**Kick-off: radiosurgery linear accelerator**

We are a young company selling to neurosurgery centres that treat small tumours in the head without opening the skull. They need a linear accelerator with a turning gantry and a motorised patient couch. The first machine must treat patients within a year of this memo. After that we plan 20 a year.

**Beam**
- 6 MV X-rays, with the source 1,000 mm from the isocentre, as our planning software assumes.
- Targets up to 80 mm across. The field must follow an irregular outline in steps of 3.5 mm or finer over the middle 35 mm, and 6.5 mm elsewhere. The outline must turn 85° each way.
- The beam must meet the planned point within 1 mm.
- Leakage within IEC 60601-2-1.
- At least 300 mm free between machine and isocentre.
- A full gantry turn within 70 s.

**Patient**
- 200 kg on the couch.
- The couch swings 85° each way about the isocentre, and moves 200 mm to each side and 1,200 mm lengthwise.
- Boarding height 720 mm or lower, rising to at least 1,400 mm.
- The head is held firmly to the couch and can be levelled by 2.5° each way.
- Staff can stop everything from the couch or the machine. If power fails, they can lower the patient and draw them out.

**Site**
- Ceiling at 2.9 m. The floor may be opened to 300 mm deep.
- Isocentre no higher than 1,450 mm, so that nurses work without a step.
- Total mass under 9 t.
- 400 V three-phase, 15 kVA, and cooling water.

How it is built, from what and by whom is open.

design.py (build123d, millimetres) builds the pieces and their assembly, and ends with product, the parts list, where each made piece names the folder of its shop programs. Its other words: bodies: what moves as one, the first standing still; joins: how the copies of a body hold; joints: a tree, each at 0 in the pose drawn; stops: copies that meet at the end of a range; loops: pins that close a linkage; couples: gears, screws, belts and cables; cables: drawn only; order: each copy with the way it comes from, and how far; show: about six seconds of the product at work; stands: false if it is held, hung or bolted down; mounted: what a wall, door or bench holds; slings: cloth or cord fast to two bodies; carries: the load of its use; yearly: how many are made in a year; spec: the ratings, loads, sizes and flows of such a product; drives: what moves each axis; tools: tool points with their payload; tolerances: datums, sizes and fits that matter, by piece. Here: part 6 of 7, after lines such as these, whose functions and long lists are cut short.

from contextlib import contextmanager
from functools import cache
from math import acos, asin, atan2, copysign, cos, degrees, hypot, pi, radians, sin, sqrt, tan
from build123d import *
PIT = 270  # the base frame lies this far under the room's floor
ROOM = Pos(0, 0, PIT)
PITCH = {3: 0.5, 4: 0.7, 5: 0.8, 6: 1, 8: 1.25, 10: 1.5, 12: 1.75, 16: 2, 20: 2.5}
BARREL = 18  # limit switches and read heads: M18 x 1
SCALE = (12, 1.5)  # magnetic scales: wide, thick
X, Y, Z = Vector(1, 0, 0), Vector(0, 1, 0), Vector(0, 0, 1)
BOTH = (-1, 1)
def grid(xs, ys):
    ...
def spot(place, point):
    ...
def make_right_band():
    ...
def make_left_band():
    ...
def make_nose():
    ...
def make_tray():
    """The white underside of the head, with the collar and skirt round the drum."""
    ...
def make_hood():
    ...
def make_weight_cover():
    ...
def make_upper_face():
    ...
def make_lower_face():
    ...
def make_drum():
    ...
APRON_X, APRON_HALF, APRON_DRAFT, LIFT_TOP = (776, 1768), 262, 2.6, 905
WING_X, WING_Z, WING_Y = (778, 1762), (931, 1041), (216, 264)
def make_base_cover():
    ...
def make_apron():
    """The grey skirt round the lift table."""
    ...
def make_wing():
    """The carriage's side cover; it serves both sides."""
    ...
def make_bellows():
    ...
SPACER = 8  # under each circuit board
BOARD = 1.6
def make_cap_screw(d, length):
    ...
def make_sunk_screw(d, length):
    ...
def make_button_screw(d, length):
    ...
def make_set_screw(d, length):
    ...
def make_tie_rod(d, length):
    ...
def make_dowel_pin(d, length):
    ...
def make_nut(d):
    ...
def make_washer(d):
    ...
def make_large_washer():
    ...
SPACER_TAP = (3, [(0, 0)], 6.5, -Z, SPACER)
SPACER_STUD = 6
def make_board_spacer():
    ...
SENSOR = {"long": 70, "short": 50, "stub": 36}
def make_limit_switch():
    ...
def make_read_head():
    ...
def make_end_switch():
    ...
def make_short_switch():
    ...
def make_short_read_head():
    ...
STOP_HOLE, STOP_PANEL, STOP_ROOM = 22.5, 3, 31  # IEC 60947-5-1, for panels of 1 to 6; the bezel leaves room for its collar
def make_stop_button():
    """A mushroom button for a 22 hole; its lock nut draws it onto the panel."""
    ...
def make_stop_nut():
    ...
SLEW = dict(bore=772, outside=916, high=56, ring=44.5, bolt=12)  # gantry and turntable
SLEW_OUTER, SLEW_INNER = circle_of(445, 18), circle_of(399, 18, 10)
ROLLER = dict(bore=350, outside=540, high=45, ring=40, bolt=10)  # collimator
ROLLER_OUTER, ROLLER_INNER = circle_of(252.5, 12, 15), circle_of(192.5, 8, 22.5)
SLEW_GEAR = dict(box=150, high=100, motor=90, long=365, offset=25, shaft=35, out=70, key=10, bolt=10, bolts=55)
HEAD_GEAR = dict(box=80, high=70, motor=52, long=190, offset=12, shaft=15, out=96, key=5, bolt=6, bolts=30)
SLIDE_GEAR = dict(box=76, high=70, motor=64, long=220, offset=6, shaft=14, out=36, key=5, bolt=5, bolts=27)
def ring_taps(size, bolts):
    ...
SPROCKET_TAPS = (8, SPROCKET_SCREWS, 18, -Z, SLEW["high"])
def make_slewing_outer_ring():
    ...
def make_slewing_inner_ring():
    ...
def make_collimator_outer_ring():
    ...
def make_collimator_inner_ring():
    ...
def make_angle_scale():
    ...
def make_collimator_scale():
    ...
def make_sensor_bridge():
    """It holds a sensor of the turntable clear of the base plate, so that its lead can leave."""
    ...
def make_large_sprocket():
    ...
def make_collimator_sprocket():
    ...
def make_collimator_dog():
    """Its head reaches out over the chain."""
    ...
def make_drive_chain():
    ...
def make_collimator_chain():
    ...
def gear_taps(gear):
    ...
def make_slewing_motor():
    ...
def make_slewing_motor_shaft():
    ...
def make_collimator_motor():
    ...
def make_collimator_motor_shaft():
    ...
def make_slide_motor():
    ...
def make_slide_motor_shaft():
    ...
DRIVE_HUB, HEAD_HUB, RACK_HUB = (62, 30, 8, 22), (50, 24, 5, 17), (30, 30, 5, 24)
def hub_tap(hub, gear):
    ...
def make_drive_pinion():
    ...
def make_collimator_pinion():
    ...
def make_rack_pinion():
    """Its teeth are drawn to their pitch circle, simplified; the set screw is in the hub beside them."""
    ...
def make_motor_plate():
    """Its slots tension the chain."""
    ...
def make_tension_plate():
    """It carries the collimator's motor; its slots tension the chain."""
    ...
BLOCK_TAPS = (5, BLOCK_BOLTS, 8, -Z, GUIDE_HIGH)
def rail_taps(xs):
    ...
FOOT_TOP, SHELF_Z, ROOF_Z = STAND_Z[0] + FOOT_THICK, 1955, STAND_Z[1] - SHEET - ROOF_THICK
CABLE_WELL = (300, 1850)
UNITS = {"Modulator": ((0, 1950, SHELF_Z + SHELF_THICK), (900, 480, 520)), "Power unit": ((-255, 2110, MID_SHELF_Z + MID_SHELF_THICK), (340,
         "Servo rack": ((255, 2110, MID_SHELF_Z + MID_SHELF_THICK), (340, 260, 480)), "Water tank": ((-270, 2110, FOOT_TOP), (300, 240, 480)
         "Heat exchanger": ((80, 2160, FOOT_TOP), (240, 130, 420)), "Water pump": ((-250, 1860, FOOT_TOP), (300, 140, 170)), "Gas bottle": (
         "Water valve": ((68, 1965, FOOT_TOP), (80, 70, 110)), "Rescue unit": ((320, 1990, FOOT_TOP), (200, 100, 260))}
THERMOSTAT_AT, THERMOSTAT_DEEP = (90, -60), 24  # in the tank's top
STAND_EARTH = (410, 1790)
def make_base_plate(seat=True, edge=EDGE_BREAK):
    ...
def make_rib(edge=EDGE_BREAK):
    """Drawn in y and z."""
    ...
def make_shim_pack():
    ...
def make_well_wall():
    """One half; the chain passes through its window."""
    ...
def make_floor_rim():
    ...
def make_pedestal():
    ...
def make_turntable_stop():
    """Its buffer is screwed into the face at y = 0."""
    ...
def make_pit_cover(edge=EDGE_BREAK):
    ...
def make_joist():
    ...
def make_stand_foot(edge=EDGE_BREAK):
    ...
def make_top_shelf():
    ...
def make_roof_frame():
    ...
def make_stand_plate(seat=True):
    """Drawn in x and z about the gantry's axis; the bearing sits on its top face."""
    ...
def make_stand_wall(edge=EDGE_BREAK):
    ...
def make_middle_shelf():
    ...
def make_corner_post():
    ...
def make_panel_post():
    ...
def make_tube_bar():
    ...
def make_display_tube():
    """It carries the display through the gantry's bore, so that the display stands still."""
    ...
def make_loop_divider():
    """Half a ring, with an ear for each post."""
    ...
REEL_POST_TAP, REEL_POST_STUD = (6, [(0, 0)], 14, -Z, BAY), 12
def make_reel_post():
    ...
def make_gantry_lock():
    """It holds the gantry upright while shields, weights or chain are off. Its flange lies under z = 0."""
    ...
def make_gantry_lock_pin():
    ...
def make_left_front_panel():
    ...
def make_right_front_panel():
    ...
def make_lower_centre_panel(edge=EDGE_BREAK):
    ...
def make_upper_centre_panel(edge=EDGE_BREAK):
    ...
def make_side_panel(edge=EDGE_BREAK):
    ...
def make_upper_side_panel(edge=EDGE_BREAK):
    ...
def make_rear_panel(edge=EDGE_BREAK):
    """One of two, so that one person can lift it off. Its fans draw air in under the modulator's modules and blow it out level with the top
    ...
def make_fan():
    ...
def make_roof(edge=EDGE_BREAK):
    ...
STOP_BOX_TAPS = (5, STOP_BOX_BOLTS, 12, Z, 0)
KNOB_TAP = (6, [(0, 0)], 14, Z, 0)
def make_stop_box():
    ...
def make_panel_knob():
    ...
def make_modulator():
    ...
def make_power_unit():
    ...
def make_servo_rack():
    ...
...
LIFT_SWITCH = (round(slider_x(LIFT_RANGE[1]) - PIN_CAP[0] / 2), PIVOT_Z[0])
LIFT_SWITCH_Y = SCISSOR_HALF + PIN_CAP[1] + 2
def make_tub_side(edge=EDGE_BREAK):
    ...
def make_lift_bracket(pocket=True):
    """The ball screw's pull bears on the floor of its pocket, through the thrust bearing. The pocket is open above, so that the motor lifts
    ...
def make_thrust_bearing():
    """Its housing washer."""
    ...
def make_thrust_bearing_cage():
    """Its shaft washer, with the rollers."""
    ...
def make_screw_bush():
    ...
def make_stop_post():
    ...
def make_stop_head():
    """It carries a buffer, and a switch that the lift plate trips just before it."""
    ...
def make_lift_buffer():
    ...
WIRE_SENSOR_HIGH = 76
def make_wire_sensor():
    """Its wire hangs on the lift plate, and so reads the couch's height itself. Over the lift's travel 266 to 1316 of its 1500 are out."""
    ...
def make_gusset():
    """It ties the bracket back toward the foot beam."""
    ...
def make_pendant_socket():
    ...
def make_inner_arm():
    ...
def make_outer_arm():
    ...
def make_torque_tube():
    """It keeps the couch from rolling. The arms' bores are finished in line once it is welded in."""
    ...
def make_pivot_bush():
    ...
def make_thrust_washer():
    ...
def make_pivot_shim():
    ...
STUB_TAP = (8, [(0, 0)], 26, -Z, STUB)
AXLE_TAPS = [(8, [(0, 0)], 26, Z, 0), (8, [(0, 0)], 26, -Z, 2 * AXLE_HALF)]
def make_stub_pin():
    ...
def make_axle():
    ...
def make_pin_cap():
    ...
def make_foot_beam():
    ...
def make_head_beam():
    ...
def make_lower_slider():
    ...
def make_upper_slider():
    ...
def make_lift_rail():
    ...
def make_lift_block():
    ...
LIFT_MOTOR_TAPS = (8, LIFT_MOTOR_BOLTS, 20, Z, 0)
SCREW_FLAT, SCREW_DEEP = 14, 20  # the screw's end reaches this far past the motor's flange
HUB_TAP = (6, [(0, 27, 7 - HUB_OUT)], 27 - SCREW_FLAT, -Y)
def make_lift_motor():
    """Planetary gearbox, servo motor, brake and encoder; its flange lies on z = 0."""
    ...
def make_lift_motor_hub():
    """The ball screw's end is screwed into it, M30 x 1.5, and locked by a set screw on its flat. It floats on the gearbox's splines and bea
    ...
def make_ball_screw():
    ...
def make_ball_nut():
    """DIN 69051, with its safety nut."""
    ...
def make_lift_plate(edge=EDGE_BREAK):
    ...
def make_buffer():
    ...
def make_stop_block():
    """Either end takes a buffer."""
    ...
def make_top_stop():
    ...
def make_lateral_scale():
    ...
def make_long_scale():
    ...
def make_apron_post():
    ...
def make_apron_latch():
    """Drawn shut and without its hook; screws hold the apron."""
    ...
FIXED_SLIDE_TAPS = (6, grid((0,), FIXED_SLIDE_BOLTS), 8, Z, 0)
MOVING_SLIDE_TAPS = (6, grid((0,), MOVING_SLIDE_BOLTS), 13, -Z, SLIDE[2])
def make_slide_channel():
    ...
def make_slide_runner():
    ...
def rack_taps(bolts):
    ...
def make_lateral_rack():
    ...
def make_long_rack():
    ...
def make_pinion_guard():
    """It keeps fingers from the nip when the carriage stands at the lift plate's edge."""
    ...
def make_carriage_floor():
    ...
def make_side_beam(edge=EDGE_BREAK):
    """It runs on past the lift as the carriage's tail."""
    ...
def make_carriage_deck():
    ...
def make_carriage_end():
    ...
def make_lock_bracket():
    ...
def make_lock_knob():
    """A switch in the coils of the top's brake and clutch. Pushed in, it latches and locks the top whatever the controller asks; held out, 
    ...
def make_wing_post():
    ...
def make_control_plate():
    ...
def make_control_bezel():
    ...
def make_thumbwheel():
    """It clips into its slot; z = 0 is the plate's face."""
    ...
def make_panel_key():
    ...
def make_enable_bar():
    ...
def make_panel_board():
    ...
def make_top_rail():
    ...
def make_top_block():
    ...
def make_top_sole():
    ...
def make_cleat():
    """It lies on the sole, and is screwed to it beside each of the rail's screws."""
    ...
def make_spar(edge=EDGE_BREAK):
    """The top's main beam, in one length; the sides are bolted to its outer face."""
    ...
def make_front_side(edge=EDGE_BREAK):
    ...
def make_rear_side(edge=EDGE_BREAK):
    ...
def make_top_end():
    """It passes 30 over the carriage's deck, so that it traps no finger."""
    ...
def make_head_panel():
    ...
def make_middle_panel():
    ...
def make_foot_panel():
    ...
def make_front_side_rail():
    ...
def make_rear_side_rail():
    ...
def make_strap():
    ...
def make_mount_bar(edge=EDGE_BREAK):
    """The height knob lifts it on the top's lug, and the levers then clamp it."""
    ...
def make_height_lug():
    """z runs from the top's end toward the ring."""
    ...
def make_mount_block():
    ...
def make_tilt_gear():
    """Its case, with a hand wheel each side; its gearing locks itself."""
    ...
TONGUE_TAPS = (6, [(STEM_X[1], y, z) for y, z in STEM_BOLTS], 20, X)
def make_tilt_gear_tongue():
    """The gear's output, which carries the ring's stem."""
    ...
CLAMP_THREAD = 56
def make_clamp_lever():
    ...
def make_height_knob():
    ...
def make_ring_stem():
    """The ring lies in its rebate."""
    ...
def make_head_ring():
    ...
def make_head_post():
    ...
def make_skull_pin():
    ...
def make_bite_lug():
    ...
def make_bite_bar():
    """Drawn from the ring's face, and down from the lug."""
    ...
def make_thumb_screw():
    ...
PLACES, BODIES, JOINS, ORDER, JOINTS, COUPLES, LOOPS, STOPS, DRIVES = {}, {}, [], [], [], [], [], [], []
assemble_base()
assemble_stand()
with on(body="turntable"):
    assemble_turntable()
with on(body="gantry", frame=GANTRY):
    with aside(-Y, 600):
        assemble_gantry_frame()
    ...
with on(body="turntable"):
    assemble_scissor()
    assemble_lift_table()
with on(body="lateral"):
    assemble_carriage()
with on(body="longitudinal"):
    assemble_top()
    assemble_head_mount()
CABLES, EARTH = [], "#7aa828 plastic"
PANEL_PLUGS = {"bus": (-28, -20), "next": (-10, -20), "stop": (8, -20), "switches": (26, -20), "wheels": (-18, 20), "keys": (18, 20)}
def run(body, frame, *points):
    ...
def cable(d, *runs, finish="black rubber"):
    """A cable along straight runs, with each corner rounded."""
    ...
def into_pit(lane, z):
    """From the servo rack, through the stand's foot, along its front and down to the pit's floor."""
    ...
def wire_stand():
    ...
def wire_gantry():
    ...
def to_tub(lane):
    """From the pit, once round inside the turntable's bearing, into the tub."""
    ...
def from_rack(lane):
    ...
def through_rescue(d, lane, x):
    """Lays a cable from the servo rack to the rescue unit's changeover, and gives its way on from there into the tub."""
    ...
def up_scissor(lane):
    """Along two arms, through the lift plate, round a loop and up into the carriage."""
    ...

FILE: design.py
def wire_couch():
    tub, carriage = lambda *points: run("turntable", ROOM, *points), lambda *points: run("lateral", ROOM, *points)
    cable(10, through_rescue(10, -14, 365), tub((950, TUB_PORT - 14, PIVOT_Z[0]), (950, 40, PIVOT_Z[0])))
    stud = lambda point, z: [(*point, z + 30), (*point, z + 6)]
    well = CABLE_WELL[0] + 26, CABLE_WELL[1], 160
    cable(4, run("stand", ROOM, *reversed(stud(STAND_EARTH, FOOT_TOP)), well, *into_pit(26, 7 - PIT)[2:]), to_tub(26), tub(*stud(TUB_EARTH, TUB_FLOOR)), finish=EARTH)
    cable(4, tub(*reversed(stud(TUB_EARTH, TUB_FLOOR))), up_scissor(16), carriage((CARRIAGE_PORT[0] - 16, CARRIAGE_EARTH[1], WING_MIDDLE + 16), *stud(CARRIAGE_EARTH, CARRIAGE_FLOOR)), finish=EARTH)
    half = SLIDE_GEAR["box"] / 2
    cable(7, from_rack(-4), up_scissor(-9), carriage((CARRIAGE_PORT[0] + 9, -80, WING_MIDDLE - 9), (LATERAL_DRIVE[0], -80, WING_MIDDLE - 9), (LATERAL_DRIVE[0], -half, WING_MIDDLE - 9)))
    cable(7, through_rescue(7, 4, 380), up_scissor(0), carriage((CARRIAGE_PORT[0], -110, WING_MIDDLE), (LONG_DRIVE[0], -110, WING_MIDDLE), (LONG_DRIVE[0], -half, WING_MIDDLE)))
    board = CARRIAGE_HALF + SPACER + BOARD
    plug = lambda side, name, out=0: (PANEL_BOARD_X + PANEL_PLUGS[name][0], side * (board + out), WING_MIDDLE - side * PANEL_PLUGS[name][1])
    leave = lambda side, name, dz: [plug(side, name), plug(side, name, 16), (BEAM_PORT_X, side * (board + 16), WING_MIDDLE + dz), (BEAM_PORT_X, side * 160, WING_MIDDLE + dz)]
    cable(5, from_rack(12), up_scissor(9), carriage(*reversed(leave(-1, "bus", 8))))
    cable(5, carriage(*leave(-1, "next", 0), *reversed(leave(1, "bus", 0))))
    tail = lambda side, out: (STOP_AT[0], side * (WING_Y[1] + PANEL_THICK - 36 - out), WING_MIDDLE + STOP_AT[1])
    past_beam = lambda side: [tail(side, 0), tail(side, 8), (BEAM_PORT_X, tail(side, 8)[1], WING_MIDDLE + 4), (BEAM_PORT_X + 8, side * 160, WING_MIDDLE + 4)]
    cable(3, from_rack(16), up_scissor(-16), carriage(*reversed(past_beam(-1))), finish="#a02020 plastic")  # the stop loop's second channel
    cable(3, carriage(*past_beam(-1), *reversed(past_beam(1))), finish="#a02020 plastic")
    for (x, y), end, level in ((LATERAL_READER, LIFT_TOP + SCALE[1] + 0.5 + SENSOR["stub"], 953), (LONG_READER, SOLE_Z - SCALE[1] - 0.5 - SENSOR["long"], 985)):
        cable(3, carriage((x, y, end), (x, y, level), (x, 70, level), (LATERAL_DRIVE[0], 70, level), (LATERAL_DRIVE[0], half, level)))  # on in the lateral motor's cable
    lock_x = CARRIAGE_X[0] - CARRIAGE_END - LOCK_BRACKET[2] + 20
    cable(3, carriage((lock_x, *LOCK_AT), (lock_x, *LOCK_LEAD), (LONG_DRIVE[0] + 20, *LOCK_LEAD), (LONG_DRIVE[0] + 20, -half, LOCK_LEAD[1])))
    cable(0.8, tub((*WIRE_AT, TUB_FLOOR + WIRE_SENSOR_HIGH)), run("lift", ROOM, (*WIRE_AT, LIFT_PLATE_Z - 6)), finish="steel")
    pins = [Vector(plug(1, "next", out)) + x * X for x, out in ((3, 0), (3, 14), (5, 14), (5, 0))]
    cable(1.2, carriage(*pins), finish="#a02020 plastic")  # this bridge closes the far end of the stop loop
    for (x, y), z, side in zip(LATERAL_SWITCHES + LONG_SWITCHES, [LIFT_TOP + SWITCH_GAP + SENSOR["short"]] * 2 + [SOLE_Z - SWITCH_GAP - SENSOR["short"]] * 2, (1, -1, -1, -1)):
        level = z + 14 * (1 if z < WING_MIDDLE else -1)
        cable(3, carriage(*leave(side, "switches", -8), (x, side * 150, level), (x, y, level), (x, y, z)))
    for side in BOTH:
        plate = WING_Y[1] + PANEL_THICK
        behind = lambda x, z, y=board + 12: (x, side * y, WING_MIDDLE + z)
        into = lambda name, lead: [Vector(plug(side, name, out)) + lead * X for out in (12, 0)]
        for name, points, back, leads in (("wheels", WHEELS, plate - 20, (-2, 0, 2)), ("keys", [*KEYS, (ENABLE_AT[0] + ENABLE_STEMS[1], ENABLE_AT[1])], plate - 16, BOTH)):
            for (x, z), lead in grid(points, leads):
                cable(1.2, carriage(behind(x, z + lead, back), behind(x, z + lead), *into(name, lead)), finish="grey plastic")
        for lead in BOTH:
            cable(1.8, carriage(behind(STOP_AT[0] - 10, STOP_AT[1] + lead), behind(1000, 30 + lead), *into("stop", lead)), finish="#a02020 plastic")
    socket_ = lambda y, z: [spot(REAR_SOCKET, (-z, y, -32)), spot(REAR_SOCKET, (-z, y, 0))]
    floor = TUB_FLOOR + 6
    cable(5, through_rescue(5, 20, 395), tub((1060, 120, floor), (1160, 214, floor), (1740, 214, floor), (1740, 40, 70), *socket_(5, 0)))
    x, z = LIFT_SWITCH
    outside = TUB_HALF + TUB_SIDE + 9
    cable(3, tub((x, LIFT_SWITCH_Y + SENSOR["short"], z), (x, outside, z), (1748, outside, z), (1748, 40, 78), *socket_(-2, 5)))
    for k, (x, y) in enumerate(STOP_POSTS):
        x, lane = x + STOP_SWITCH_X, copysign(230 + 5 * k, y)
        cable(3, tub((x, y, STOP_HEAD_TOP + LIFT_BUFFER[1] - 6 - SENSOR["short"]), (x, y, 125), (1010, y * 1.5, floor + 8), (1150, lane, floor), (1742, lane, floor),
                     (1742, copysign(40, y), 78), *socket_(-6, 5 * copysign(1, y))))
    x, y = WIRE_SENSOR_AT
    cable(3, tub((x + 17, y - 12, floor + 14), (1010, y - 12, floor + 8), (1150, -222, floor), (1742, -222, floor), (1742, -40, 66), *socket_(2, -5)))
    cable(3, tub((LAMP_AT[0] + 6, 0, -70), (615, 0, -70), (615, TUB_PORT + 30, -40), (615, TUB_PORT + 30, floor), (1055, TUB_PORT + 30, floor), (1155, 222, floor), (1740, 222, floor), (1740, 40, 62), *socket_(-3, -5)))


wire_stand()
wire_gantry()
wire_couch()


def copies(name, piece):
    return [place * piece for place in PLACES[name]]


if __name__ == "__main__":
    assembly = Compound(children=[
        *copies("Base plate", make_base_plate()),  # Base plate
        *copies("Rib", make_rib()),  # Rib
        *copies("Pedestal", make_pedestal()),  # Pedestal
        *copies("Turntable stop", make_turntable_stop()),  # Turntable stop
        *copies("Well wall", make_well_wall()),  # Well wall
        *copies("Sensor bridge", make_sensor_bridge()),  # Sensor bridge
        *copies("Sunk screw M5x16", make_sunk_screw(5, 16)),  # Sunk screw M5x16
        *copies("Short switch", make_short_switch()),  # Short switch
        *copies("Short read head", make_short_read_head()),  # Short read head
        *copies("Dowel pin 10x50", make_dowel_pin(10, 50)),  # Dowel pin 10x50
        *copies("Slewing outer ring", make_slewing_outer_ring()),  # Slewing outer ring
        *copies("Slewing inner ring", make_slewing_inner_ring()),  # Slewing inner ring
        *copies("Cap screw M12x50", make_cap_screw(12, 50)),  # Cap screw M12x50
        *copies("Dowel pin 12x60", make_dowel_pin(12, 60)),  # Dowel pin 12x60
        *copies("Large sprocket", make_large_sprocket()),  # Large sprocket
        *copies("Angle scale", make_angle_scale()),  # Angle scale
        *copies("Sunk screw M8x25", make_sunk_screw(8, 25)),  # Sunk screw M8x25
        *copies("Motor plate", make_motor_plate()),  # Motor plate
        *copies("Slewing motor", make_slewing_motor()),  # Slewing motor
        *copies("Slewing motor shaft", make_slewing_motor_shaft()),  # Slewing motor shaft
        *copies("Cap screw M10x30", make_cap_screw(10, 30)),  # Cap screw M10x30
        *copies("Drive pinion", make_drive_pinion()),  # Drive pinion
        *copies("Set screw M8x10", make_set_screw(8, 10)),  # Set screw M8x10
        *copies("Washer M12", make_washer(12)),  # Washer M12

        *copies("Cap screw M12x35", make_cap_screw(12, 35)),  # Cap screw M12x35
        *copies("Drive chain", make_drive_chain()),  # Drive chain
        *copies("Pit cover", make_pit_cover()),  # Pit cover
        *copies("Joist", make_joist()),  # Joist
        *copies("Sunk screw M6x16", make_sunk_screw(6, 16)),  # Sunk screw M6x16
        *copies("Floor rim", make_floor_rim()),  # Floor rim
        *copies("Sunk screw M5x10", make_sunk_screw(5, 10)),  # Sunk screw M5x10
        *copies("Shim pack", make_shim_pack()),  # Shim pack
        *copies("Stand foot", make_stand_foot()),  # Stand foot
        *copies("Stand plate", make_stand_plate()),  # Stand plate
        *copies("Stand wall", make_stand_wall()),  # Stand wall
        *copies("Middle shelf", make_middle_shelf()),  # Middle shelf
        *copies("Tube bar", make_tube_bar()),  # Tube bar
        *copies("Display tube", make_display_tube()),  # Display tube
        *copies("Top shelf", make_top_shelf()),  # Top shelf
        *copies("Corner post", make_corner_post()),  # Corner post
        *copies("Roof frame", make_roof_frame()),  # Roof frame
        *copies("Set screw M16x30", make_set_screw(16, 30)),  # Set screw M16x30
        *copies("Washer M20", make_washer(20)),  # Washer M20
        *copies("Cap screw M20x60", make_cap_screw(20, 60)),  # Cap screw M20x60
        *copies("Dowel pin 12x50", make_dowel_pin(12, 50)),  # Dowel pin 12x50
        *copies("Loop divider", make_loop_divider()),  # Loop divider
        *copies("Reel post", make_reel_post()),  # Reel post
        *copies("Cap screw M6x12", make_cap_screw(6, 12)),  # Cap screw M6x12
        *copies("Dose monitor", make_dose_monitor()),  # Dose monitor
        *copies("Cap screw M6x20", make_cap_screw(6, 20)),  # Cap screw M6x20
        *copies("Panel post", make_panel_post()),  # Panel post
        *copies("Cap screw M8x50", make_cap_screw(8, 50)),  # Cap screw M8x50
        *copies("Terminal box", make_terminal_box()),  # Terminal box
        *copies("Water manifold", make_water_manifold()),  # Water manifold
        *copies("Limit switch", make_limit_switch()),  # Limit switch
        *copies("Read head", make_read_head()),  # Read head
        *copies("Gantry lock", make_gantry_lock()),  # Gantry lock
        *copies("Gantry lock pin", make_gantry_lock_pin()),  # Gantry lock pin
        *copies("Cap screw M8x25", make_cap_screw(8, 25)),  # Cap screw M8x25
        *copies("Board spacer", make_board_spacer()),  # Board spacer
        *copies("Interlock board", make_interlock_board()),  # Interlock board
        *copies("Cap screw M3x6", make_cap_screw(3, 6)),  # Cap screw M3x6
        *copies("Water pump", make_water_pump()),  # Water pump
        *copies("Cap screw M8x16", make_cap_screw(8, 16)),  # Cap screw M8x16
        *copies("Modulator", make_modulator()),  # Modulator
        *copies("Water valve", make_water_valve()),  # Water valve
        *copies("Rescue unit", make_rescue_unit()),  # Rescue unit
        *copies("Power unit", make_power_unit()),  # Power unit
        *copies("Servo rack", make_servo_rack()),  # Servo rack
        *copies("Water tank", make_water_tank()),  # Water tank
        *copies("Gas bottle", make_gas_bottle()),  # Gas bottle
        *copies("Heat exchanger", make_heat_exchanger()),  # Heat exchanger
        *copies("Water thermostat", make_water_thermostat()),  # Water thermostat
        *copies("Lower centre panel", make_lower_centre_panel()),  # Lower centre panel
        *copies("Button screw M5x10", make_button_screw(5, 10)),  # Button screw M5x10
        *copies("Upper centre panel", make_upper_centre_panel()),  # Upper centre panel
        *copies("Left front panel", make_left_front_panel()),  # Left front panel
        *copies("Side panel", make_side_panel()),  # Side panel
        *copies("Stop box", make_stop_box()),  # Stop box
        *copies("Panel knob", make_panel_knob()),  # Panel knob
        *copies("Button screw M6x12", make_button_screw(6, 12)),  # Button screw M6x12
        *copies("Upper side panel", make_upper_side_panel()),  # Upper side panel
        *copies("Right front panel", make_right_front_panel()),  # Right front panel
        *copies("Rear panel", make_rear_panel()),  # Rear panel
        *copies("Fan", make_fan()),  # Fan
        *copies("Cap screw M4x45", make_cap_screw(4, 45)),  # Cap screw M4x45
        *copies("Nut M4", make_nut(4)),  # Nut M4
        *copies("Roof", make_roof()),  # Roof
        *copies("Ring spacer", make_ring_spacer()),  # Ring spacer
        *copies("Tub floor", make_tub_floor()),  # Tub floor
        *copies("Tub front", make_tub_front()),  # Tub front
        *copies("Lift bracket", make_lift_bracket()),  # Lift bracket
        *copies("Gusset", make_gusset()),  # Gusset
        *copies("Tub side", make_tub_side()),  # Tub side
        *copies("Cheek", make_cheek()),  # Cheek
        *copies("Neck plate", make_neck_plate()),  # Neck plate
        *copies("Haunch", make_haunch()),  # Haunch
        *copies("Turntable plate", make_turntable_plate()),  # Turntable plate
        *copies("Stop post", make_stop_post()),  # Stop post
        *copies("Stop head", make_stop_head()),  # Stop head
        *copies("Screw bush", make_screw_bush()),  # Screw bush
        *copies("Lift rail", make_lift_rail()),  # Lift rail
        *copies("Lift block", make_lift_block()),  # Lift block
        *copies("Cap screw M6x30", make_cap_screw(6, 30)),  # Cap screw M6x30
        *copies("Cap screw M12x100", make_cap_screw(12, 100)),  # Cap screw M12x100
        *copies("Well lamp", make_well_lamp()),  # Well lamp
        *copies("Cap screw M6x16", make_cap_screw(6, 16)),  # Cap screw M6x16
        *copies("Disc spacer", make_disc_spacer()),  # Disc spacer
        *copies("Floor disc", make_floor_disc()),  # Floor disc
        *copies("Disc rim", make_disc_rim()),  # Disc rim
        *copies("Button screw M6x30", make_button_screw(6, 30)),  # Button screw M6x30
        *copies("End switch", make_end_switch()),  # End switch
        *copies("Lift buffer", make_lift_buffer()),  # Lift buffer
        *copies("Wire sensor", make_wire_sensor()),  # Wire sensor
        *copies("Cap screw M5x16", make_cap_screw(5, 16)),  # Cap screw M5x16
        *copies("Back plate", make_back_plate()),  # Back plate
        *copies("Hub ring", make_hub_ring()),  # Hub ring
        *copies("Drum bar", make_drum_bar()),  # Drum bar
        *copies("Cable drum", make_cable_drum()),  # Cable drum
        *copies("Bulkhead", make_bulkhead()),  # Bulkhead
        *copies("Head plate", make_head_plate()),  # Head plate
        *copies("Side plate", make_side_plate()),  # Side plate
        *copies("Drum bush", make_drum_bush()),  # Drum bush
        *copies("Tension plate", make_tension_plate()),  # Tension plate
        *copies("Collimator motor", make_collimator_motor()),  # Collimator motor
        *copies("Collimator motor shaft", make_collimator_motor_shaft()),  # Collimator motor shaft
        *copies("Sunk screw M6x22", make_sunk_screw(6, 22)),  # Sunk screw M6x22
        *copies("Washer M8", make_washer(8)),  # Washer M8
        *copies("Cap screw M8x30", make_cap_screw(8, 30)),  # Cap screw M8x30
        *copies("Collimator pinion", make_collimator_pinion()),  # Collimator pinion
        *copies("Set screw M5x12", make_set_screw(5, 12)),  # Set screw M5x12
        *copies("Dowel pin 8x40", make_dowel_pin(8, 40)),  # Dowel pin 8x40
        *copies("Collimator outer ring", make_collimator_outer_ring()),  # Collimator outer ring
        *copies("Collimator inner ring", make_collimator_inner_ring()),  # Collimator inner ring
        *copies("Cap screw M10x50", make_cap_screw(10, 50)),  # Cap screw M10x50
        *copies("Top plate", make_top_plate()),  # Top plate
        *copies("Dowel pin 6x24", make_dowel_pin(6, 24)),  # Dowel pin 6x24
        *copies("Jaw rod", make_jaw_rod()),  # Jaw rod
        *copies("Jaw", make_jaw()),  # Jaw
        *copies("Jaw bush", make_jaw_bush()),  # Jaw bush
        *copies("Jaw nut", make_jaw_nut()),  # Jaw nut
        *copies("Cap screw M4x16", make_cap_screw(4, 16)),  # Cap screw M4x16
        *copies("Jaw wall", make_jaw_wall()),  # Jaw wall
        *copies("Jaw motor", make_jaw_motor()),  # Jaw motor
        *copies("Jaw sensor", make_jaw_sensor()),  # Jaw sensor
        *copies("Jaw sensor rod", make_jaw_sensor_rod()),  # Jaw sensor rod
        *copies("Sunk screw M8x35", make_sunk_screw(8, 35)),  # Sunk screw M8x35
        *copies("Field mirror", make_field_mirror()),  # Field mirror
        *copies("Field lamp", make_field_lamp()),  # Field lamp
        *copies("Collimator sprocket", make_collimator_sprocket()),  # Collimator sprocket
        *copies("Collimator dog", make_collimator_dog()),  # Collimator dog
        *copies("Collimator scale", make_collimator_scale()),  # Collimator scale
        *copies("Leaf cheek", make_leaf_cheek()),  # Leaf cheek
        *copies("Lower leaf guide", make_lower_leaf_guide()),  # Lower leaf guide
        *copies("Leaf guide", make_leaf_guide()),  # Leaf guide
        *copies("Left side block", make_left_side_block()),  # Left side block
        *copies("Right side block", make_right_side_block()),  # Right side block
        *copies("Dowel pin 4x20", make_dowel_pin(4, 20)),  # Dowel pin 4x20
        *copies("Cap screw M4x20", make_cap_screw(4, 20)),  # Cap screw M4x20
        *copies("Wide leaf", make_wide_leaf()),  # Wide leaf
        *copies("Leaf nut", make_leaf_nut()),  # Leaf nut
        *copies("Middle leaf", make_middle_leaf()),  # Middle leaf
        *copies("Thin leaf", make_thin_leaf()),  # Thin leaf
        *copies("Leaf motor plate", make_leaf_motor_plate()),  # Leaf motor plate
        *copies("Leaf motor", make_leaf_motor()),  # Leaf motor
        *copies("Card post", make_card_post()),  # Card post
        *copies("Motor card", make_motor_card()),  # Motor card
        *copies("Cap screw M4x80", make_cap_screw(4, 80)),  # Cap screw M4x80
        *copies("Mirrored wide leaf", make_mirrored_wide_leaf()),  # Mirrored wide leaf
        *copies("Mirrored middle leaf", make_mirrored_middle_leaf()),  # Mirrored middle leaf
        *copies("Mirrored thin leaf", make_mirrored_thin_leaf()),  # Mirrored thin leaf
        *copies("Dowel pin 5x24", make_dowel_pin(5, 24)),  # Dowel pin 5x24
        *copies("Round plate", make_round_plate()),  # Round plate
        *copies("Leaf camera", make_leaf_camera()),  # Leaf camera
        *copies("Sunk screw M6x30", make_sunk_screw(6, 30)),  # Sunk screw M6x30
        *copies("Jaw board", make_jaw_board()),  # Jaw board
        *copies("Leaf board", make_leaf_board()),  # Leaf board
        *copies("Lamp holder", make_lamp_holder()),  # Lamp holder
        *copies("Collimator chain", make_collimator_chain()),  # Collimator chain
        *copies("Lower shield", make_lower_shield()),  # Lower shield
        *copies("Dowel pin 10x30", make_dowel_pin(10, 30)),  # Dowel pin 10x30
        *copies("Dowel pin 8x30", make_dowel_pin(8, 30)),  # Dowel pin 8x30
        *copies("Target shield", make_target_shield()),  # Target shield
        *copies("Target plate", make_target_plate()),  # Target plate
        *copies("Target button", make_target_button()),  # Target button
        *copies("Channel plug", make_channel_plug()),  # Channel plug
        *copies("End cavity", make_end_cavity()),  # End cavity
        *copies("Cavity", make_cavity()),  # Cavity
        *copies("Feed cavity", make_feed_cavity()),  # Feed cavity
        *copies("Bunching cavity", make_bunching_cavity()),  # Bunching cavity
        *copies("Waveguide", make_waveguide()),  # Waveguide
        *copies("Cooling tube", make_cooling_tube()),  # Cooling tube
        *copies("Electron gun", make_electron_gun()),  # Electron gun
        *copies("Primary collimator", make_primary_collimator()),  # Primary collimator
        *copies("Flattening filter", make_flattening_filter()),  # Flattening filter
        *copies("Cap screw M4x12", make_cap_screw(4, 12)),  # Cap screw M4x12
        *copies("Chamber post", make_chamber_post()),  # Chamber post
        *copies("Dose chamber", make_dose_chamber()),  # Dose chamber
        *copies("Cap screw M5x60", make_cap_screw(5, 60)),  # Cap screw M5x60
        *copies("Cap screw M8x35", make_cap_screw(8, 35)),  # Cap screw M8x35
        *copies("Circulator", make_circulator()),  # Circulator
        *copies("Magnetron", make_magnetron()),  # Magnetron
        *copies("Pulse transformer", make_pulse_transformer()),  # Pulse transformer
        *copies("Water load", make_water_load()),  # Water load
        *copies("Tuner drive", make_tuner_drive()),  # Tuner drive
        *copies("Frequency control", make_frequency_control()),  # Frequency control
        *copies("Split shield", make_split_shield()),  # Split shield
        *copies("Feed shield", make_feed_shield()),  # Feed shield
        *copies("Upper shield", make_upper_shield()),  # Upper shield
        *copies("Shield cap", make_shield_cap()),  # Shield cap
        *copies("Tie rod M16x520", make_tie_rod(16, 520)),  # Tie rod M16x520
        *copies("Washer M16", make_washer(16)),  # Washer M16
        *copies("Nut M16", make_nut(16)),  # Nut M16
        *copies("Gun plug", make_gun_plug()),  # Gun plug
        *copies("Gun shield", make_gun_shield()),  # Gun shield
        *copies("Hose elbow", make_hose_elbow()),  # Hose elbow
        *copies("Tray", make_tray()),  # Tray
        *copies("Tray post", make_tray_post()),  # Tray post
        *copies("Nut M5", make_nut(5)),  # Nut M5
        *copies("Cap screw M6x45", make_cap_screw(6, 45)),  # Cap screw M6x45
        *copies("Drum", make_drum()),  # Drum
        *copies("Button screw M5x16", make_button_screw(5, 16)),  # Button screw M5x16
        *copies("Outlet ring", make_outlet_ring()),  # Outlet ring
        *copies("Sunk screw M4x25", make_sunk_screw(4, 25)),  # Sunk screw M4x25
        *copies("Nose", make_nose()),  # Nose
        *copies("Nose rib", make_nose_rib()),  # Nose rib
        *copies("Hood", make_hood()),  # Hood
        *copies("Large washer", make_large_washer()),  # Large washer
        *copies("Button screw M6x16", make_button_screw(6, 16)),  # Button screw M6x16
        *copies("Tie rod M20x470", make_tie_rod(20, 470)),  # Tie rod M20x470
        *copies("Counterweight", make_counterweight()),  # Counterweight
        *copies("Nut M20", make_nut(20)),  # Nut M20
        *copies("Trim weight", make_trim_weight()),  # Trim weight
        *copies("Cap screw M12x60", make_cap_screw(12, 60)),  # Cap screw M12x60
        *copies("Cap screw M12x180", make_cap_screw(12, 180)),  # Cap screw M12x180
        *copies("Upper face", make_upper_face()),  # Upper face
        *copies("Face rib", make_face_rib()),  # Face rib
        *copies("Cap screw M6x40", make_cap_screw(6, 40)),  # Cap screw M6x40
        *copies("Lower face", make_lower_face()),  # Lower face
        *copies("Weight cover", make_weight_cover()),  # Weight cover
        *copies("Cover block", make_cover_block()),  # Cover block
        *copies("Cap screw M6x65", make_cap_screw(6, 65)),  # Cap screw M6x65
        *copies("Flank", make_flank()),  # Flank
        *copies("Left band", make_left_band()),  # Left band
        *copies("Band post", make_band_post()),  # Band post
        *copies("Band stud", make_band_stud()),  # Band stud
        *copies("Cap screw M8x40", make_cap_screw(8, 40)),  # Cap screw M8x40
        *copies("Right band", make_right_band()),  # Right band
        *copies("Top cover", make_top_cover()),  # Top cover
        *copies("Display case", make_display_case()),  # Display case
        *copies("Display board", make_display_board()),  # Display board
        *copies("Display window", make_display_window()),  # Display window
        *copies("Washer M3", make_washer(3)),  # Washer M3
        *copies("Button screw M3x10", make_button_screw(3, 10)),  # Button screw M3x10
        *copies("Thrust bearing", make_thrust_bearing()),  # Thrust bearing
        *copies("Thrust bearing cage", make_thrust_bearing_cage()),  # Thrust bearing cage
        *copies("Lift motor", make_lift_motor()),  # Lift motor
        *copies("Lift motor hub", make_lift_motor_hub()),  # Lift motor hub
        *copies("Cap screw M8x45", make_cap_screw(8, 45)),  # Cap screw M8x45
        *copies("Foot beam", make_foot_beam()),  # Foot beam
        *copies("Torque tube", make_torque_tube()),  # Torque tube
        *copies("Inner arm", make_inner_arm()),  # Inner arm
        *copies("Pivot bush", make_pivot_bush()),  # Pivot bush
        *copies("Thrust washer", make_thrust_washer()),  # Thrust washer
        *copies("Pivot shim", make_pivot_shim()),  # Pivot shim
        *copies("Stub pin", make_stub_pin()),  # Stub pin
        *copies("Set screw M8x20", make_set_screw(8, 20)),  # Set screw M8x20
        *copies("Pin cap", make_pin_cap()),  # Pin cap
        *copies("Outer arm", make_outer_arm()),  # Outer arm
        *copies("Axle", make_axle()),  # Axle
        *copies("Set screw M8x16", make_set_screw(8, 16)),  # Set screw M8x16
        *copies("Lower slider", make_lower_slider()),  # Lower slider
        *copies("Head beam", make_head_beam()),  # Head beam
        *copies("Upper slider", make_upper_slider()),  # Upper slider
        *copies("Cap screw M16x100", make_cap_screw(16, 100)),  # Cap screw M16x100
        *copies("Cap screw M5x50", make_cap_screw(5, 50)),  # Cap screw M5x50
        *copies("Ball nut", make_ball_nut()),  # Ball nut
        *copies("Ball screw", make_ball_screw()),  # Ball screw
        *copies("Set screw M6x12", make_set_screw(6, 12)),  # Set screw M6x12
        *copies("Base cover", make_base_cover()),  # Base cover
        *copies("Pendant socket", make_pendant_socket()),  # Pendant socket
        *copies("Button screw M4x12", make_button_screw(4, 12)),  # Button screw M4x12
        *copies("Bellows", make_bellows()),  # Bellows
        *copies("Apron", make_apron()),  # Apron
        *copies("Apron post", make_apron_post()),  # Apron post
        *copies("Apron latch", make_apron_latch()),  # Apron latch
        *copies("Nut M6", make_nut(6)),  # Nut M6
        *copies("Lift plate", make_lift_plate()),  # Lift plate
        *copies("Slide channel", make_slide_channel()),  # Slide channel
        *copies("Slide runner", make_slide_runner()),  # Slide runner
        *copies("Cap screw M6x22", make_cap_screw(6, 22)),  # Cap screw M6x22
        *copies("Lateral rack", make_lateral_rack()),  # Lateral rack
        *copies("Cap screw M6x25", make_cap_screw(6, 25)),  # Cap screw M6x25
        *copies("Lateral scale", make_lateral_scale()),  # Lateral scale
        *copies("Stop block", make_stop_block()),  # Stop block
        *copies("Cap screw M16x40", make_cap_screw(16, 40)),  # Cap screw M16x40
        *copies("Buffer", make_buffer()),  # Buffer
        *copies("Carriage floor", make_carriage_floor()),  # Carriage floor
        *copies("Side beam", make_side_beam()),  # Side beam
        *copies("Sunk screw M8x30", make_sunk_screw(8, 30)),  # Sunk screw M8x30
        *copies("Slide motor", make_slide_motor()),  # Slide motor
        *copies("Slide motor shaft", make_slide_motor_shaft()),  # Slide motor shaft
        *copies("Rack pinion", make_rack_pinion()),  # Rack pinion
        *copies("Set screw M5x6", make_set_screw(5, 6)),  # Set screw M5x6
        *copies("Sunk screw M5x25", make_sunk_screw(5, 25)),  # Sunk screw M5x25
        *copies("Pinion guard", make_pinion_guard()),  # Pinion guard
        *copies("Sunk screw M5x30", make_sunk_screw(5, 30)),  # Sunk screw M5x30
        *copies("Panel board", make_panel_board()),  # Panel board
        *copies("Wing", make_wing()),  # Wing
        *copies("Wing post", make_wing_post()),  # Wing post
        *copies("Control plate", make_control_plate()),  # Control plate
        *copies("Thumbwheel", make_thumbwheel()),  # Thumbwheel
        *copies("Panel key", make_panel_key()),  # Panel key
        *copies("Enable bar", make_enable_bar()),  # Enable bar
        *copies("Control bezel", make_control_bezel()),  # Control bezel
        *copies("Button screw M4x25", make_button_screw(4, 25)),  # Button screw M4x25
        *copies("Stop button", make_stop_button()),  # Stop button
        *copies("Stop nut", make_stop_nut()),  # Stop nut
        *copies("Cap screw M6x35", make_cap_screw(6, 35)),  # Cap screw M6x35
        *copies("Carriage deck", make_carriage_deck()),  # Carriage deck
        *copies("Top block", make_top_block()),  # Top block
        *copies("Cap screw M5x22", make_cap_screw(5, 22)),  # Cap screw M5x22
        *copies("Carriage end", make_carriage_end()),  # Carriage end
        *copies("Lock bracket", make_lock_bracket()),  # Lock bracket
        *copies("Lock knob", make_lock_knob()),  # Lock knob
        *copies("Top sole", make_top_sole()),  # Top sole
        *copies("Top rail", make_top_rail()),  # Top rail
        *copies("Long rack", make_long_rack()),  # Long rack
        *copies("Cap screw M6x10", make_cap_screw(6, 10)),  # Cap screw M6x10
        *copies("Long scale", make_long_scale()),  # Long scale
        *copies("Top stop", make_top_stop()),  # Top stop
        *copies("Cleat", make_cleat()),  # Cleat
        *copies("Spar", make_spar()),  # Spar
        *copies("Front side", make_front_side()),  # Front side
        *copies("Button screw M5x50", make_button_screw(5, 50)),  # Button screw M5x50
        *copies("Rear side", make_rear_side()),  # Rear side
        *copies("Button screw M5x30", make_button_screw(5, 30)),  # Button screw M5x30
        *copies("Cap screw M8x65", make_cap_screw(8, 65)),  # Cap screw M8x65
        *copies("Top end", make_top_end()),  # Top end
        *copies("Height lug", make_height_lug()),  # Height lug
        *copies("Front side rail", make_front_side_rail()),  # Front side rail
        *copies("Sunk screw M6x25", make_sunk_screw(6, 25)),  # Sunk screw M6x25
        *copies("Rear side rail", make_rear_side_rail()),  # Rear side rail
        *copies("Head panel", make_head_panel()),  # Head panel
        *copies("Sunk screw M5x20", make_sunk_screw(5, 20)),  # Sunk screw M5x20
        *copies("Middle panel", make_middle_panel()),  # Middle panel
        *copies("Foot panel", make_foot_panel()),  # Foot panel
        *copies("Strap", make_strap()),  # Strap
        *copies("Mount bar", make_mount_bar()),  # Mount bar
        *copies("Mount block", make_mount_block()),  # Mount block
        *copies("Sunk screw M8x60", make_sunk_screw(8, 60)),  # Sunk screw M8x60
        *copies("Tilt gear", make_tilt_gear()),  # Tilt gear
        *copies("Tilt gear tongue", make_tilt_gear_tongue()),  # Tilt gear tongue
        *copies("Height knob", make_height_knob()),  # Height knob
        *copies("Clamp lever", make_clamp_lever()),  # Clamp lever
        *copies("Ring stem", make_ring_stem()),  # Ring stem
        *copies("Head ring", make_head_ring()),  # Head ring
        *copies("Button screw M8x10", make_button_screw(8, 10)),  # Button screw M8x10
        *copies("Head post", make_head_post()),  # Head post
        *copies("Skull pin", make_skull_pin()),  # Skull pin
        *copies("Bite lug", make_bite_lug()),  # Bite lug
        *copies("Cap screw M4x50", make_cap_screw(4, 50)),  # Cap screw M4x50
        *copies("Bite bar", make_bite_bar()),  # Bite bar
        *copies("Thumb screw", make_thumb_screw()),  # Thumb screw
    ])

# ---------------------------------------------------------------- the product
WHITE, YELLOW, BEIGE, GREY, DARK, BLACK, BLUE, PRIMER = (f"{colour} paint" for colour in ("#eceae6", "#d9a520", "#b0a898", "#6e6e70", "#404044", "#161618", "#2f5596", "#8c9296"))
MADE = [  # material, finish, pieces
    ("mild steel S235", DARK, "Base plate, Rib, Pedestal, Turntable stop, Stand foot, Stand plate, Stand wall, Middle shelf, Top shelf, Roof frame, Corner post, Panel post, Tube bar, Display tube, Lift plate"),
    ("mild steel S235", WHITE, "Well wall, Back plate, Hub ring, Bulkhead, Head plate, Side plate, Drum bar, Cable drum"),
    ("structural steel S355", WHITE, "Turntable plate, Cheek, Neck plate, Haunch, Tub floor, Tub front, Tub side, Lift bracket, Gusset, Stop post, Stop head"),
    ("mild steel S235", PRIMER, "Counterweight, Trim weight, Lower shield, Target shield, Split shield, Feed shield, Upper shield, Shield cap, Pit cover, Joist"),
    ("mild steel S235", "zinc steel", "Motor plate, Tension plate, Sensor bridge, Ring spacer, Top plate, Pin cap, Stop block, Top stop, Collimator dog, Height lug"),
    ("structural steel S355", PRIMER, "Inner arm, Outer arm, Torque tube, Foot beam, Head beam, Upper slider"),
    ("alloy steel 42CrMo4", PRIMER, "Lower slider"),
    ("steel C45", "blackened steel", "Large sprocket, Collimator sprocket"),
    ("phosphor bronze", "phosphor bronze", "Leaf guide, Lower leaf guide"),
    ("steel DC01", "#dedcd4 paint", "Left front panel, Right front panel, Lower centre panel, Upper centre panel, Side panel, Upper side panel, Rear panel, Roof"),
    ("copper", "copper", "Target plate, End cavity, Feed cavity, Cavity, Bunching cavity, Cooling tube, Channel plug, Flattening filter"),
    ("aluminium 6063-T6", "aluminium", "Floor rim"),
    ("aluminium 5052-H32", "#dcd8d0 paint", "Floor disc"),
    ("aluminium 5052-H32", "aluminium", "Loop divider"),
    ("aluminium 6061-T6", "aluminium", "Disc rim, Disc spacer, Chamber post, Card post, Face rib, Band post, Band stud, Nose rib, Cover block, Apron post, Wing post, Tray post, Round plate, Jaw wall, Leaf cheek, "
     "Leaf motor plate, Carriage floor, Pinion guard, Lock bracket, Front side rail, Rear side rail, Bite bar, Spar, Cleat"),
    ("aluminium 6061-T6", GREY, "Side beam, Carriage deck, Carriage end"),
    ("aluminium 6061-T6", BLACK, "Top sole, Front side, Top end"),
    ("aluminium 6061-T6", "#161618 anodised aluminium", "Outlet ring"),
    ("aluminium 6061-T6", DARK, "Rear side"),
    ("aluminium 6061-T6", "#a8a8ac paint", "Display case"),
    ("aluminium 6061-T6", WHITE, "Mount bar, Mount block, Head post"),
    ("aluminium 6061-T6", "#2f5596 anodised aluminium", "Head ring, Bite lug"),
    ("aluminium 6061-T6", "#34383e anodised aluminium", "Ring stem"),
    ("acrylic", "clear", "Motor card"),
    ("acrylic", "#140c0e plastic", "Display window"),
    ("phenolic laminate", "black plastic", "Head panel, Middle panel"),
    ("phenolic laminate", "#4a4a4e plastic", "Foot panel"),
    ("ABS", YELLOW, "Left band, Right band, Nose"),
    ("ABS", WHITE, "Tray, Hood, Weight cover, Upper face, Lower face, Flank, Top cover, Drum"),
    ("ABS", BEIGE, "Base cover"),
    ("ABS", GREY, "Apron, Wing"),
    ("ABS", "#1c1c1e plastic", "Control plate, Control bezel"),
    ("FR4", "green plastic", "Interlock board, Display board, Jaw board, Leaf board, Panel board"),
]


def tapped(*sets):
    """The threads of holes that were drilled with these arguments."""
    def one(d, points, depth, way=-Z, top=0):
        return [{"male": False, "d": d, "pitch": PITCH[d], "from": list((*p, top)[:3]), "to": list(Vector((*p, top)[:3]) + way * depth)} for p in points]
    return [thread for holes in sets for thread in one(*holes)]


def threaded(d, start, end, pitch=None, male=True):
    return [{"male": male, "d": d, "pitch": pitch or PITCH[d], "from": [0, 0, start], "to": [0, 0, end]}]


def bought(name, grams=None, finish="steel", threads=None, material="steel"):
    return {"bought": name, "finish": finish, "material": material, **({"grams": grams} if grams else {}), **({"threads": threads} if threads else {})}


def tungsten(name, part, threads=None):
    """ASTM B777 class 3, 18 g a cm3."""
    return bought(f"{name}, tungsten heavy alloy", round(0.018 * part.volume), "steel", threads, "tungsten heavy alloy")


SLEWING_RING = "four-point slewing ring 772 x 916 x 56, preloaded, with lip seals"
ROLLER_RING = "crossed-roller ring bearing 350 x 540 x 45, sealed"
SLEWING_MOTOR = "DC servo gearmotor 90 V 400 W, helical-worm 250:1, with thermal protector, spring-applied brake, encoder and geared cam limit switch"
COLLIMATOR_MOTOR = "DC servo motor 24 V 40 W with self-locking worm gearbox 200:1 and encoder"
SLIDE_MOTOR = "DC servo motor 24 V 90 W with worm gearbox 75:1, clutch, brake and encoder"
LIFT_MOTOR = "servo gearmotor 90 V 1.1 kW, planetary 50:1 with floating splined hub, thermal protector, power-off brake and encoder"
JAW_MOTOR = "lead screw actuator, DC gearmotor 24 V 6 W with encoder and end switches, Tr 10 x 2 screw and nut"
LEAF_ACTUATOR = "lead screw actuator, 8 mm motor 5 V 0.5 W with 16:1 gearhead, encoder and bus driver, and flat nut"
BALL_SCREW_SET, RACK_SET = "ball screw 40 x 10 with six-turn flanged nut DIN 69051 (C 72 kN, C0 132 kN) and safety nut", "rack and pinion set, module 2, 20 teeth"
LIFT_GUIDE, TOP_GUIDE, CAGE_SLIDE = "profile rail guide 20 x 420", "profile rail guide 20 x 2100", "ball-cage slide 43 x 22 x 490"
STOP_BUTTON = "emergency stop button 22 mm, two normally closed contacts, 24 V 3 A"
THRUST_ROLLERS, TILT_GEAR = "cylindrical roller thrust bearing 89306, 30 x 60 x 18 (C 69 kN, C0 197 kN)", "self-locking worm tilt gear with hand wheels"
GANTRY_LOCK, READ_HEAD = "flanged locking plunger 35.5, hardened, with a detent at both ends of its stroke", "absolute magnetic read head with two channels, 0.01 mm, M18 x 1"
JAW_READER = "absolute linear position sensor with push rod, stroke 25, 0.01 mm, 24 V, with bus"
TANK_HIGH = UNITS["Water tank"][1][2]
BOUGHT = {
    "Slewing outer ring": bought(SLEWING_RING), "Slewing inner ring": bought(SLEWING_RING, threads=tapped(ring_taps(SLEW, SLEW_INNER), SPROCKET_TAPS)),
    "Collimator outer ring": bought(ROLLER_RING), "Collimator inner ring": bought(ROLLER_RING, threads=tapped(ring_taps(ROLLER, ROLLER_INNER))),
    "Slewing motor": bought(SLEWING_MOTOR, 17000, BLUE, tapped(gear_taps(SLEW_GEAR))), "Slewing motor shaft": bought(SLEWING_MOTOR),
    "Collimator motor": bought(COLLIMATOR_MOTOR, 2600, BLACK, tapped(gear_taps(HEAD_GEAR))), "Collimator motor shaft": bought(COLLIMATOR_MOTOR),

    "Slide motor": bought(SLIDE_MOTOR, 3400, BLACK, tapped(gear_taps(SLIDE_GEAR))), "Slide motor shaft": bought(SLIDE_MOTOR),
    "Lift motor": bought(LIFT_MOTOR, 13000, BLACK, tapped(LIFT_MOTOR_TAPS)), "Lift motor hub": bought(LIFT_MOTOR, threads=tapped(HUB_TAP) + threaded(SCREW_END, -HUB_OUT, SCREW_DEEP + 4, 1.5, False)),
    "Jaw motor": bought(JAW_MOTOR, 420, "aluminium"), "Jaw nut": bought(JAW_MOTOR, None, "brass", material="bronze"),
    "Leaf motor": bought(LEAF_ACTUATOR, 12, "steel", threaded(6, 0, -7)), "Leaf nut": bought(LEAF_ACTUATOR, None, "brass", material="bronze"),
    "Ball screw": bought(BALL_SCREW_SET, threads=threaded(SCREW_END, -SCREW_DEEP, HUB_OUT + 3, 1.5)), "Ball nut": bought(BALL_SCREW_SET),
    "Drive pinion": bought("sprocket 12B, 17 teeth, keyed bore 35", None, "blackened steel", tapped(hub_tap(DRIVE_HUB, SLEW_GEAR))),
    "Collimator pinion": bought("sprocket 08B, 21 teeth, keyed bore 15", None, "blackened steel", tapped(hub_tap(HEAD_HUB, HEAD_GEAR))),
    "Drive chain": bought("roller chain 12B-1, 184 links", 4000, "blackened steel"), "Collimator chain": bought("roller chain 08B-1", 1400, "blackened steel"),
    "Rack pinion": bought(RACK_SET, threads=tapped(hub_tap(RACK_HUB, SLIDE_GEAR))),
    "Lateral rack": bought(RACK_SET, threads=tapped(rack_taps(LATERAL_RACK_BOLTS))), "Long rack": bought(RACK_SET, threads=tapped(rack_taps(LONG_RACK_BOLTS))),
    "Lift rail": bought(LIFT_GUIDE, threads=tapped(rail_taps(LIFT_RAIL_BOLTS))), "Lift block": bought(LIFT_GUIDE, threads=tapped(BLOCK_TAPS)),
    "Top rail": bought(TOP_GUIDE, threads=tapped(rail_taps(TOP_RAIL_BOLTS))), "Top block": bought(TOP_GUIDE, threads=tapped(BLOCK_TAPS)),
    "Slide channel": bought(CAGE_SLIDE, threads=tapped(FIXED_SLIDE_TAPS)), "Slide runner": bought(CAGE_SLIDE, threads=tapped(MOVING_SLIDE_TAPS)),
    "Pivot bush": bought("steel-backed PTFE bush ISO 3547, 40 x 44 x 20", 40), "Thrust washer": bought("bronze thrust washer 40 x 60 x 2", None, "brass", material="bronze"),
    "Stub pin": bought("hardened and ground shaft 40 x 67, one end tapped M8", threads=tapped(STUB_TAP)),
    "Axle": bought("hardened and ground shaft 40 x 410, both ends tapped M8", threads=tapped(*AXLE_TAPS)),
    "Large washer": bought("large washer ISO 7093 M6", None, "zinc steel"),
    "Jaw rod": bought("hardened and ground shaft 16 x 300, both ends tapped M8", threads=tapped(*JAW_ROD_TAPS)),
    "Jaw bush": bought("sintered bronze bush 16 x 20 x 30", None, "brass", material="bronze"),
    "Limit switch": bought("inductive limit switch M18 x 1 x 70, 24 V", 60, "chrome", threaded(BARREL, 2, SENSOR["long"] - 6, 1)),
    "Short switch": bought("inductive limit switch M18 x 1 x 36, 24 V", 35, "chrome", threaded(BARREL, 2, SENSOR["stub"] - 6, 1)),
    "Read head": bought(READ_HEAD + " x 70, 24 V", 60, "chrome", threaded(BARREL, 2, SENSOR["long"] - 6, 1)),
    "Short read head": bought(READ_HEAD + " x 36, 24 V", 35, "chrome", threaded(BARREL, 2, SENSOR["stub"] - 6, 1)),
    "Angle scale": bought("absolute magnetic ring scale 660, self-adhesive", None, "black plastic"),
    "Collimator scale": bought("absolute magnetic arc scale 554, self-adhesive", None, "black plastic"),
    "Lateral scale": bought("absolute magnetic tape scale for 500, self-adhesive", None, "black plastic"),
    "Long scale": bought("absolute magnetic tape scale for 1400, self-adhesive", None, "black plastic"),
    "Wire sensor": bought("absolute draw-wire sensor 1500, 24 V", 260, "aluminium", material="aluminium"),
    "Primary collimator": tungsten("primary collimator block", make_primary_collimator(), tapped(*PRIMARY_TAPS)),
    "Jaw": tungsten("collimator jaw block", make_jaw(), tapped(JAW_TAPS)),
    "Gun shield": tungsten("shielding cup", make_gun_shield()),
    **{kind: tungsten(f"collimator leaf {thick}, focused, stepped and nickel-plated", leaf(thick)) for kind, thick in LEAF_THICK.items()},
    **{"Mirrored " + kind.lower(): tungsten(f"collimator leaf {thick}, left hand, focused, stepped and nickel-plated", leaf(thick)) for kind, thick in LEAF_THICK.items()},
    "Left side block": tungsten("collimator side block, left hand", make_left_side_block(), tapped(side_block_taps(-1))),
    "Right side block": tungsten("collimator side block, right hand", make_right_side_block(), tapped(side_block_taps(1))),
    "Leaf camera": bought("measuring camera 24 V 2 W with wide-angle lens, infrared lamps and bus", 70, BLACK, material="aluminium"),
    "Jaw sensor": bought(JAW_READER, 40, "chrome", threaded(10, 0, -JAW_SENSOR[2])), "Jaw sensor rod": bought(JAW_READER, threads=threaded(JAW_PROBE[0], 0, -JAW_PROBE[2])),
    "Target button": bought("X-ray target disc 10 x 1, tungsten-rhenium", 1.5, material="tungsten"),
    "Gun plug": bought("screened right-angle high-voltage plug 60 kV, silicone", 220, "#a02020 plastic", material="silicone"),
    "Hose elbow": bought("compression elbow for 10 mm tube, with hose barb and clip", None, "brass", material="brass"),
    "Dose monitor": bought("dose monitor 24 V 10 W, two independent electrometers with 500 V bias, preset counters, backup timer and battery", 3500, PRIMER, material="aluminium"),
    "Fan": bought("fan 120 x 38, 24 V 9 W, 220 m3/h", 300, "black plastic", material="PBT-GF30"),
    "Gantry lock": bought(GANTRY_LOCK, None, "blackened steel"), "Gantry lock pin": bought(GANTRY_LOCK),
    "Reel post": bought("hexagon spacer M6 x 25, male and female", None, "zinc steel", tapped(REEL_POST_TAP) + threaded(6, 0, -REEL_POST_STUD)),
    "Shim pack": bought("laminated shim 50 x 50 x 2, for M20", material="stainless steel"),
    "Pivot shim": bought("laminated peel shim 40 x 56 x 3, in layers of 0.05", material="stainless steel"),
    "Thrust bearing": bought(THRUST_ROLLERS), "Thrust bearing cage": bought(THRUST_ROLLERS),
    "Screw bush": bought("steel-backed PTFE bush ISO 3547, 30 x 34 x 25", 40),
    "Lift buffer": bought("rubber buffer 40 x 20 with M8 stud", 55, "black rubber", threaded(8, 0, -LIFT_BUFFER[2]), "rubber"),
    "End switch": bought("inductive limit switch M18 x 1 x 50, 24 V", 45, "chrome", threaded(BARREL, 2, SENSOR["short"] - 6, 1)),
    "Board spacer": bought("hexagon spacer M3 x 8, male and female", None, "brass", tapped(SPACER_TAP) + threaded(3, 0, -SPACER_STUD), "brass"),
    "Modulator": bought("line-type pulse modulator 400 V 8 kW, with thyratron, pulse-forming network and separate enable inputs for trigger and high voltage", 190000, PRIMER),
    "Power unit": bought("power unit 400 V 15 kVA, with main switch, fuses, two contactors in series with mirror contacts, 90 V and 24 V supplies and a battery", 85000, PRIMER),
    "Servo rack": bought("servo amplifier rack, six axes, 90 V 40 A and 24 V, with fuses, motion controller, field monitor and brake outputs", 22000, PRIMER),
    "Rescue unit": bought("lift rescue unit with battery 48 V 7 Ah, charger, changeover contactor, 20 A drive and two brake outputs 24 V", 13000, PRIMER),
    "Water tank": bought("cooling water tank 30 l", 38000, "white plastic", [{"male": False, "d": BARREL, "pitch": 1, "from": [*THERMOSTAT_AT, TANK_HIGH], "to": [*THERMOSTAT_AT, TANK_HIGH - THERMOSTAT_DEEP - 2]}], "HDPE"),
    "Heat exchanger": bought("plate heat exchanger 10 kW, with flow switch", 24000),
    "Water valve": bought("thermostatic water valve G3/4, set to 40 C, with capillary and bulb, on its bracket", 1600, "brass", material="brass"),
    "Water thermostat": bought("screw-in temperature switch M18 x 1 x 50, opens at 45 C, 24 V 1 A", 60, "brass", threaded(BARREL, 2, SENSOR["short"] - 6, 1), "brass"),
    "Water pump": bought("circulating pump 400 V 550 W", 14000, BLUE), "Gas bottle": bought("sulphur hexafluoride bottle with regulator, pressure switch and stand", 12000, "green paint"),
    "Terminal box": bought("terminal box 400 V 32 A with glands and earth stud", 900, "#c8c8c4 paint"),
    "Water manifold": bought("water manifold with two ball valves G3/4", 2200, "brass", material="brass"),
    "Stop box": bought("emergency stop station with pilot lamp, two normally closed contacts, 24 V 3 A", 700, GREY, tapped(STOP_BOX_TAPS), "aluminium"),
    "Panel knob": bought("mushroom knob 36, M6", 20, "black plastic", tapped(KNOB_TAP), "bakelite"),
    "Electron gun": bought("electron gun with ceramic insulator, getter, pinch-off stem and copper weld flange, heater 6 V", 900, "copper", material="copper"),
    "Waveguide": bought("waveguide WR284 with ceramic window, two bends, directional coupler 60 dB, flexible length and flange", None, "copper", material="copper"),
    "Circulator": bought("four-port circulator WR284, 3 MW, on its stand", 24000, DARK, tapped(*CIRCULATOR_TAPS)),
    "Water load": bought("water load WR284", 3000, "copper", material="copper"),
    "Magnetron": bought("tunable magnetron 2998 MHz, 2.5 MW peak, with its magnet", 42000, "#b02a20 paint", tapped(TUNER_TAPS)),
    "Tuner drive": bought("magnetron tuner drive, DC gearmotor 24 V 5 W with position potentiometer", 450, BLACK, material="aluminium"),
    "Frequency control": bought("automatic frequency control 2998 MHz, 24 V 15 W, with phase bridge and tuner amplifier", 1200, PRIMER, material="aluminium"),
    "Pulse transformer": bought("pulse transformer 1:4, 45 kV, in its oil tank", 65000, PRIMER),
    "Dose chamber": bought("sealed dual ionisation chamber", 700, "aluminium", material="aluminium"),
    "Field mirror": bought("foil mirror in its holder", 120, "aluminium", material="aluminium"),
    "Field lamp": bought("field light tube with lens and folding mirror", 190, BLACK,
                         [{"male": False, "d": LAMP_STEM, "pitch": 1, "from": [*LAMP_AXIS, -LAMP_TUBE[1]], "to": [*LAMP_AXIS, LAMP_SOCKET + 10]}], "aluminium"),
    "Lamp holder": bought("screw-in lamp holder M20 x 1 with knob and halogen bulb 24 V 20 W", 110, BLACK, threaded(LAMP_STEM, LAMP_SOCKET, LAMP_SOCKET - LAMP_THREAD - 10, 1), "aluminium"),
    "Well lamp": bought("halogen lamp 24 V 20 W in its holder", 160, "chrome", material="aluminium"),
    "Bellows": bought("pleated bellows 970 x 540, coated fabric, with end frames", 3500, "#b0a898 plastic", material="fabric"),
    "Strap": bought("patient strap 50 wide, with hook-and-loop ends", 90, "black plastic", material="fabric"),
    "Pendant socket": bought("socket panel for two hand pendants, with hold-to-run lowering key, 24 V", 180, BLACK, material="aluminium"),
    "Drum bush": bought("nylon cable bush 21 x 24 x 9", 1, "black plastic", None, "PA6"),
    "Buffer": bought("rubber buffer 20 x 18 with M6 stud", 12, "black rubber", threaded(6, 0, -BUFFER[2]), "rubber"),
    "Apron latch": bought("toggle latch 60 x 24", 30, "chrome"),
    "Lock knob": bought("push-pull switch M12 with red knob, latching in and sprung out, 24 V 3 A", 220, "#a8202a plastic", threaded(12, 0, -16)),
    "Thumbwheel": bought("thumbwheel potentiometer 10k, clip-in", 8, "#3c1414 plastic", material="PA6"),
    "Panel key": bought("push button 24 V, clip-in", 3, "white plastic", material="PA6"),
    "Enable bar": bought("push bar switch 142 x 6, 24 V, clip-in", 14, "white plastic", material="PA6"),
    "Stop button": bought(STOP_BUTTON, 35, "#e02a20 plastic", threaded(22, -1, -STOP_PANEL - 8, 1), "PA6"),
    "Stop nut": bought("lock nut M22 x 1", 2, "black plastic", threaded(22, 0, 5, 1, False), "PA6"),
    "Tilt gear": bought(TILT_GEAR, 900, "steel"), "Tilt gear tongue": bought(TILT_GEAR, threads=tapped(TONGUE_TAPS)),
    "Clamp lever": bought("adjustable clamping lever M10 x 56", 240, WHITE, threaded(10, 0, -CLAMP_THREAD)),
    "Height knob": bought("knob screw M8 x 52", 100, WHITE, threaded(8, 0, -HEIGHT_THREAD)),
    "Skull pin": bought("skull pin M6 x 80, titanium", 12, "steel", threaded(6, 0, 8 - SKULL_PIN), "titanium"),
    "Thumb screw": bought("knurled thumb screw M6 x 22", None, "steel", threaded(6, 0, -22)),
}
STANDARDS = {"Cap screw": "ISO4762", "Sunk screw": "ISO10642", "Button screw": "ISO7380", "Set screw": "ISO4026", "Tie rod": "ROD", "Dowel pin": "ISO2338", "Nut": "ISO4032", "Washer": "ISO7089"}
FASTENERS = {name: {"bought": f"{STANDARDS[kind]} {size}"} for name in PLACES for kind, _, size in [name.rpartition(" ")] if kind in STANDARDS}
ROD_THREADS = {"Back plate": {"threads": tapped((20, WEIGHT_RODS, BACK_THICK, Z))}, "Head plate": {"threads": tapped((16, SHIELD_RODS, HEAD_PLATE_THICK, Z))}}
LEAVES = [j for j in JOINTS if j["name"].startswith("leaf")]
# Dowel holes are drilled 0.2 under. At a trial fitting each of these pieces is aligned and clamped to its mates, and the holes are reamed through both to the press size.
# They are then marked as a set, and the holes that slip over the pins are opened with a second reamer.
REAMED_WITH = {"Stand foot": ["Rib"], "Large sprocket": ["Turntable plate", "Hub ring"], "Top plate": ["Collimator sprocket"],
               "Leaf cheek": ["Leaf guide", "Lower leaf guide"], "Spar": ["Cleat"]}

product = {
    "name": "Radiosurgery linear accelerator",
    "yearly": 20,
    "pieces": {**{name: {"folder": name.lower().replace(" ", "_"), "material": material, "finish": finish, **ROD_THREADS.get(name, {})}
                  for material, finish, names in MADE for name in names.split(", ")},
               **BOUGHT, **FASTENERS},
    "bodies": BODIES,
    "joins": JOINS,
    "joints": JOINTS,
    "stops": STOPS,
    "loops": LOOPS,
    "couples": COUPLES,
    "drives": DRIVES,
    "slings": [["Bellows-1", "turntable", "lift"]],  # it folds between them, but is never taut and stops nothing
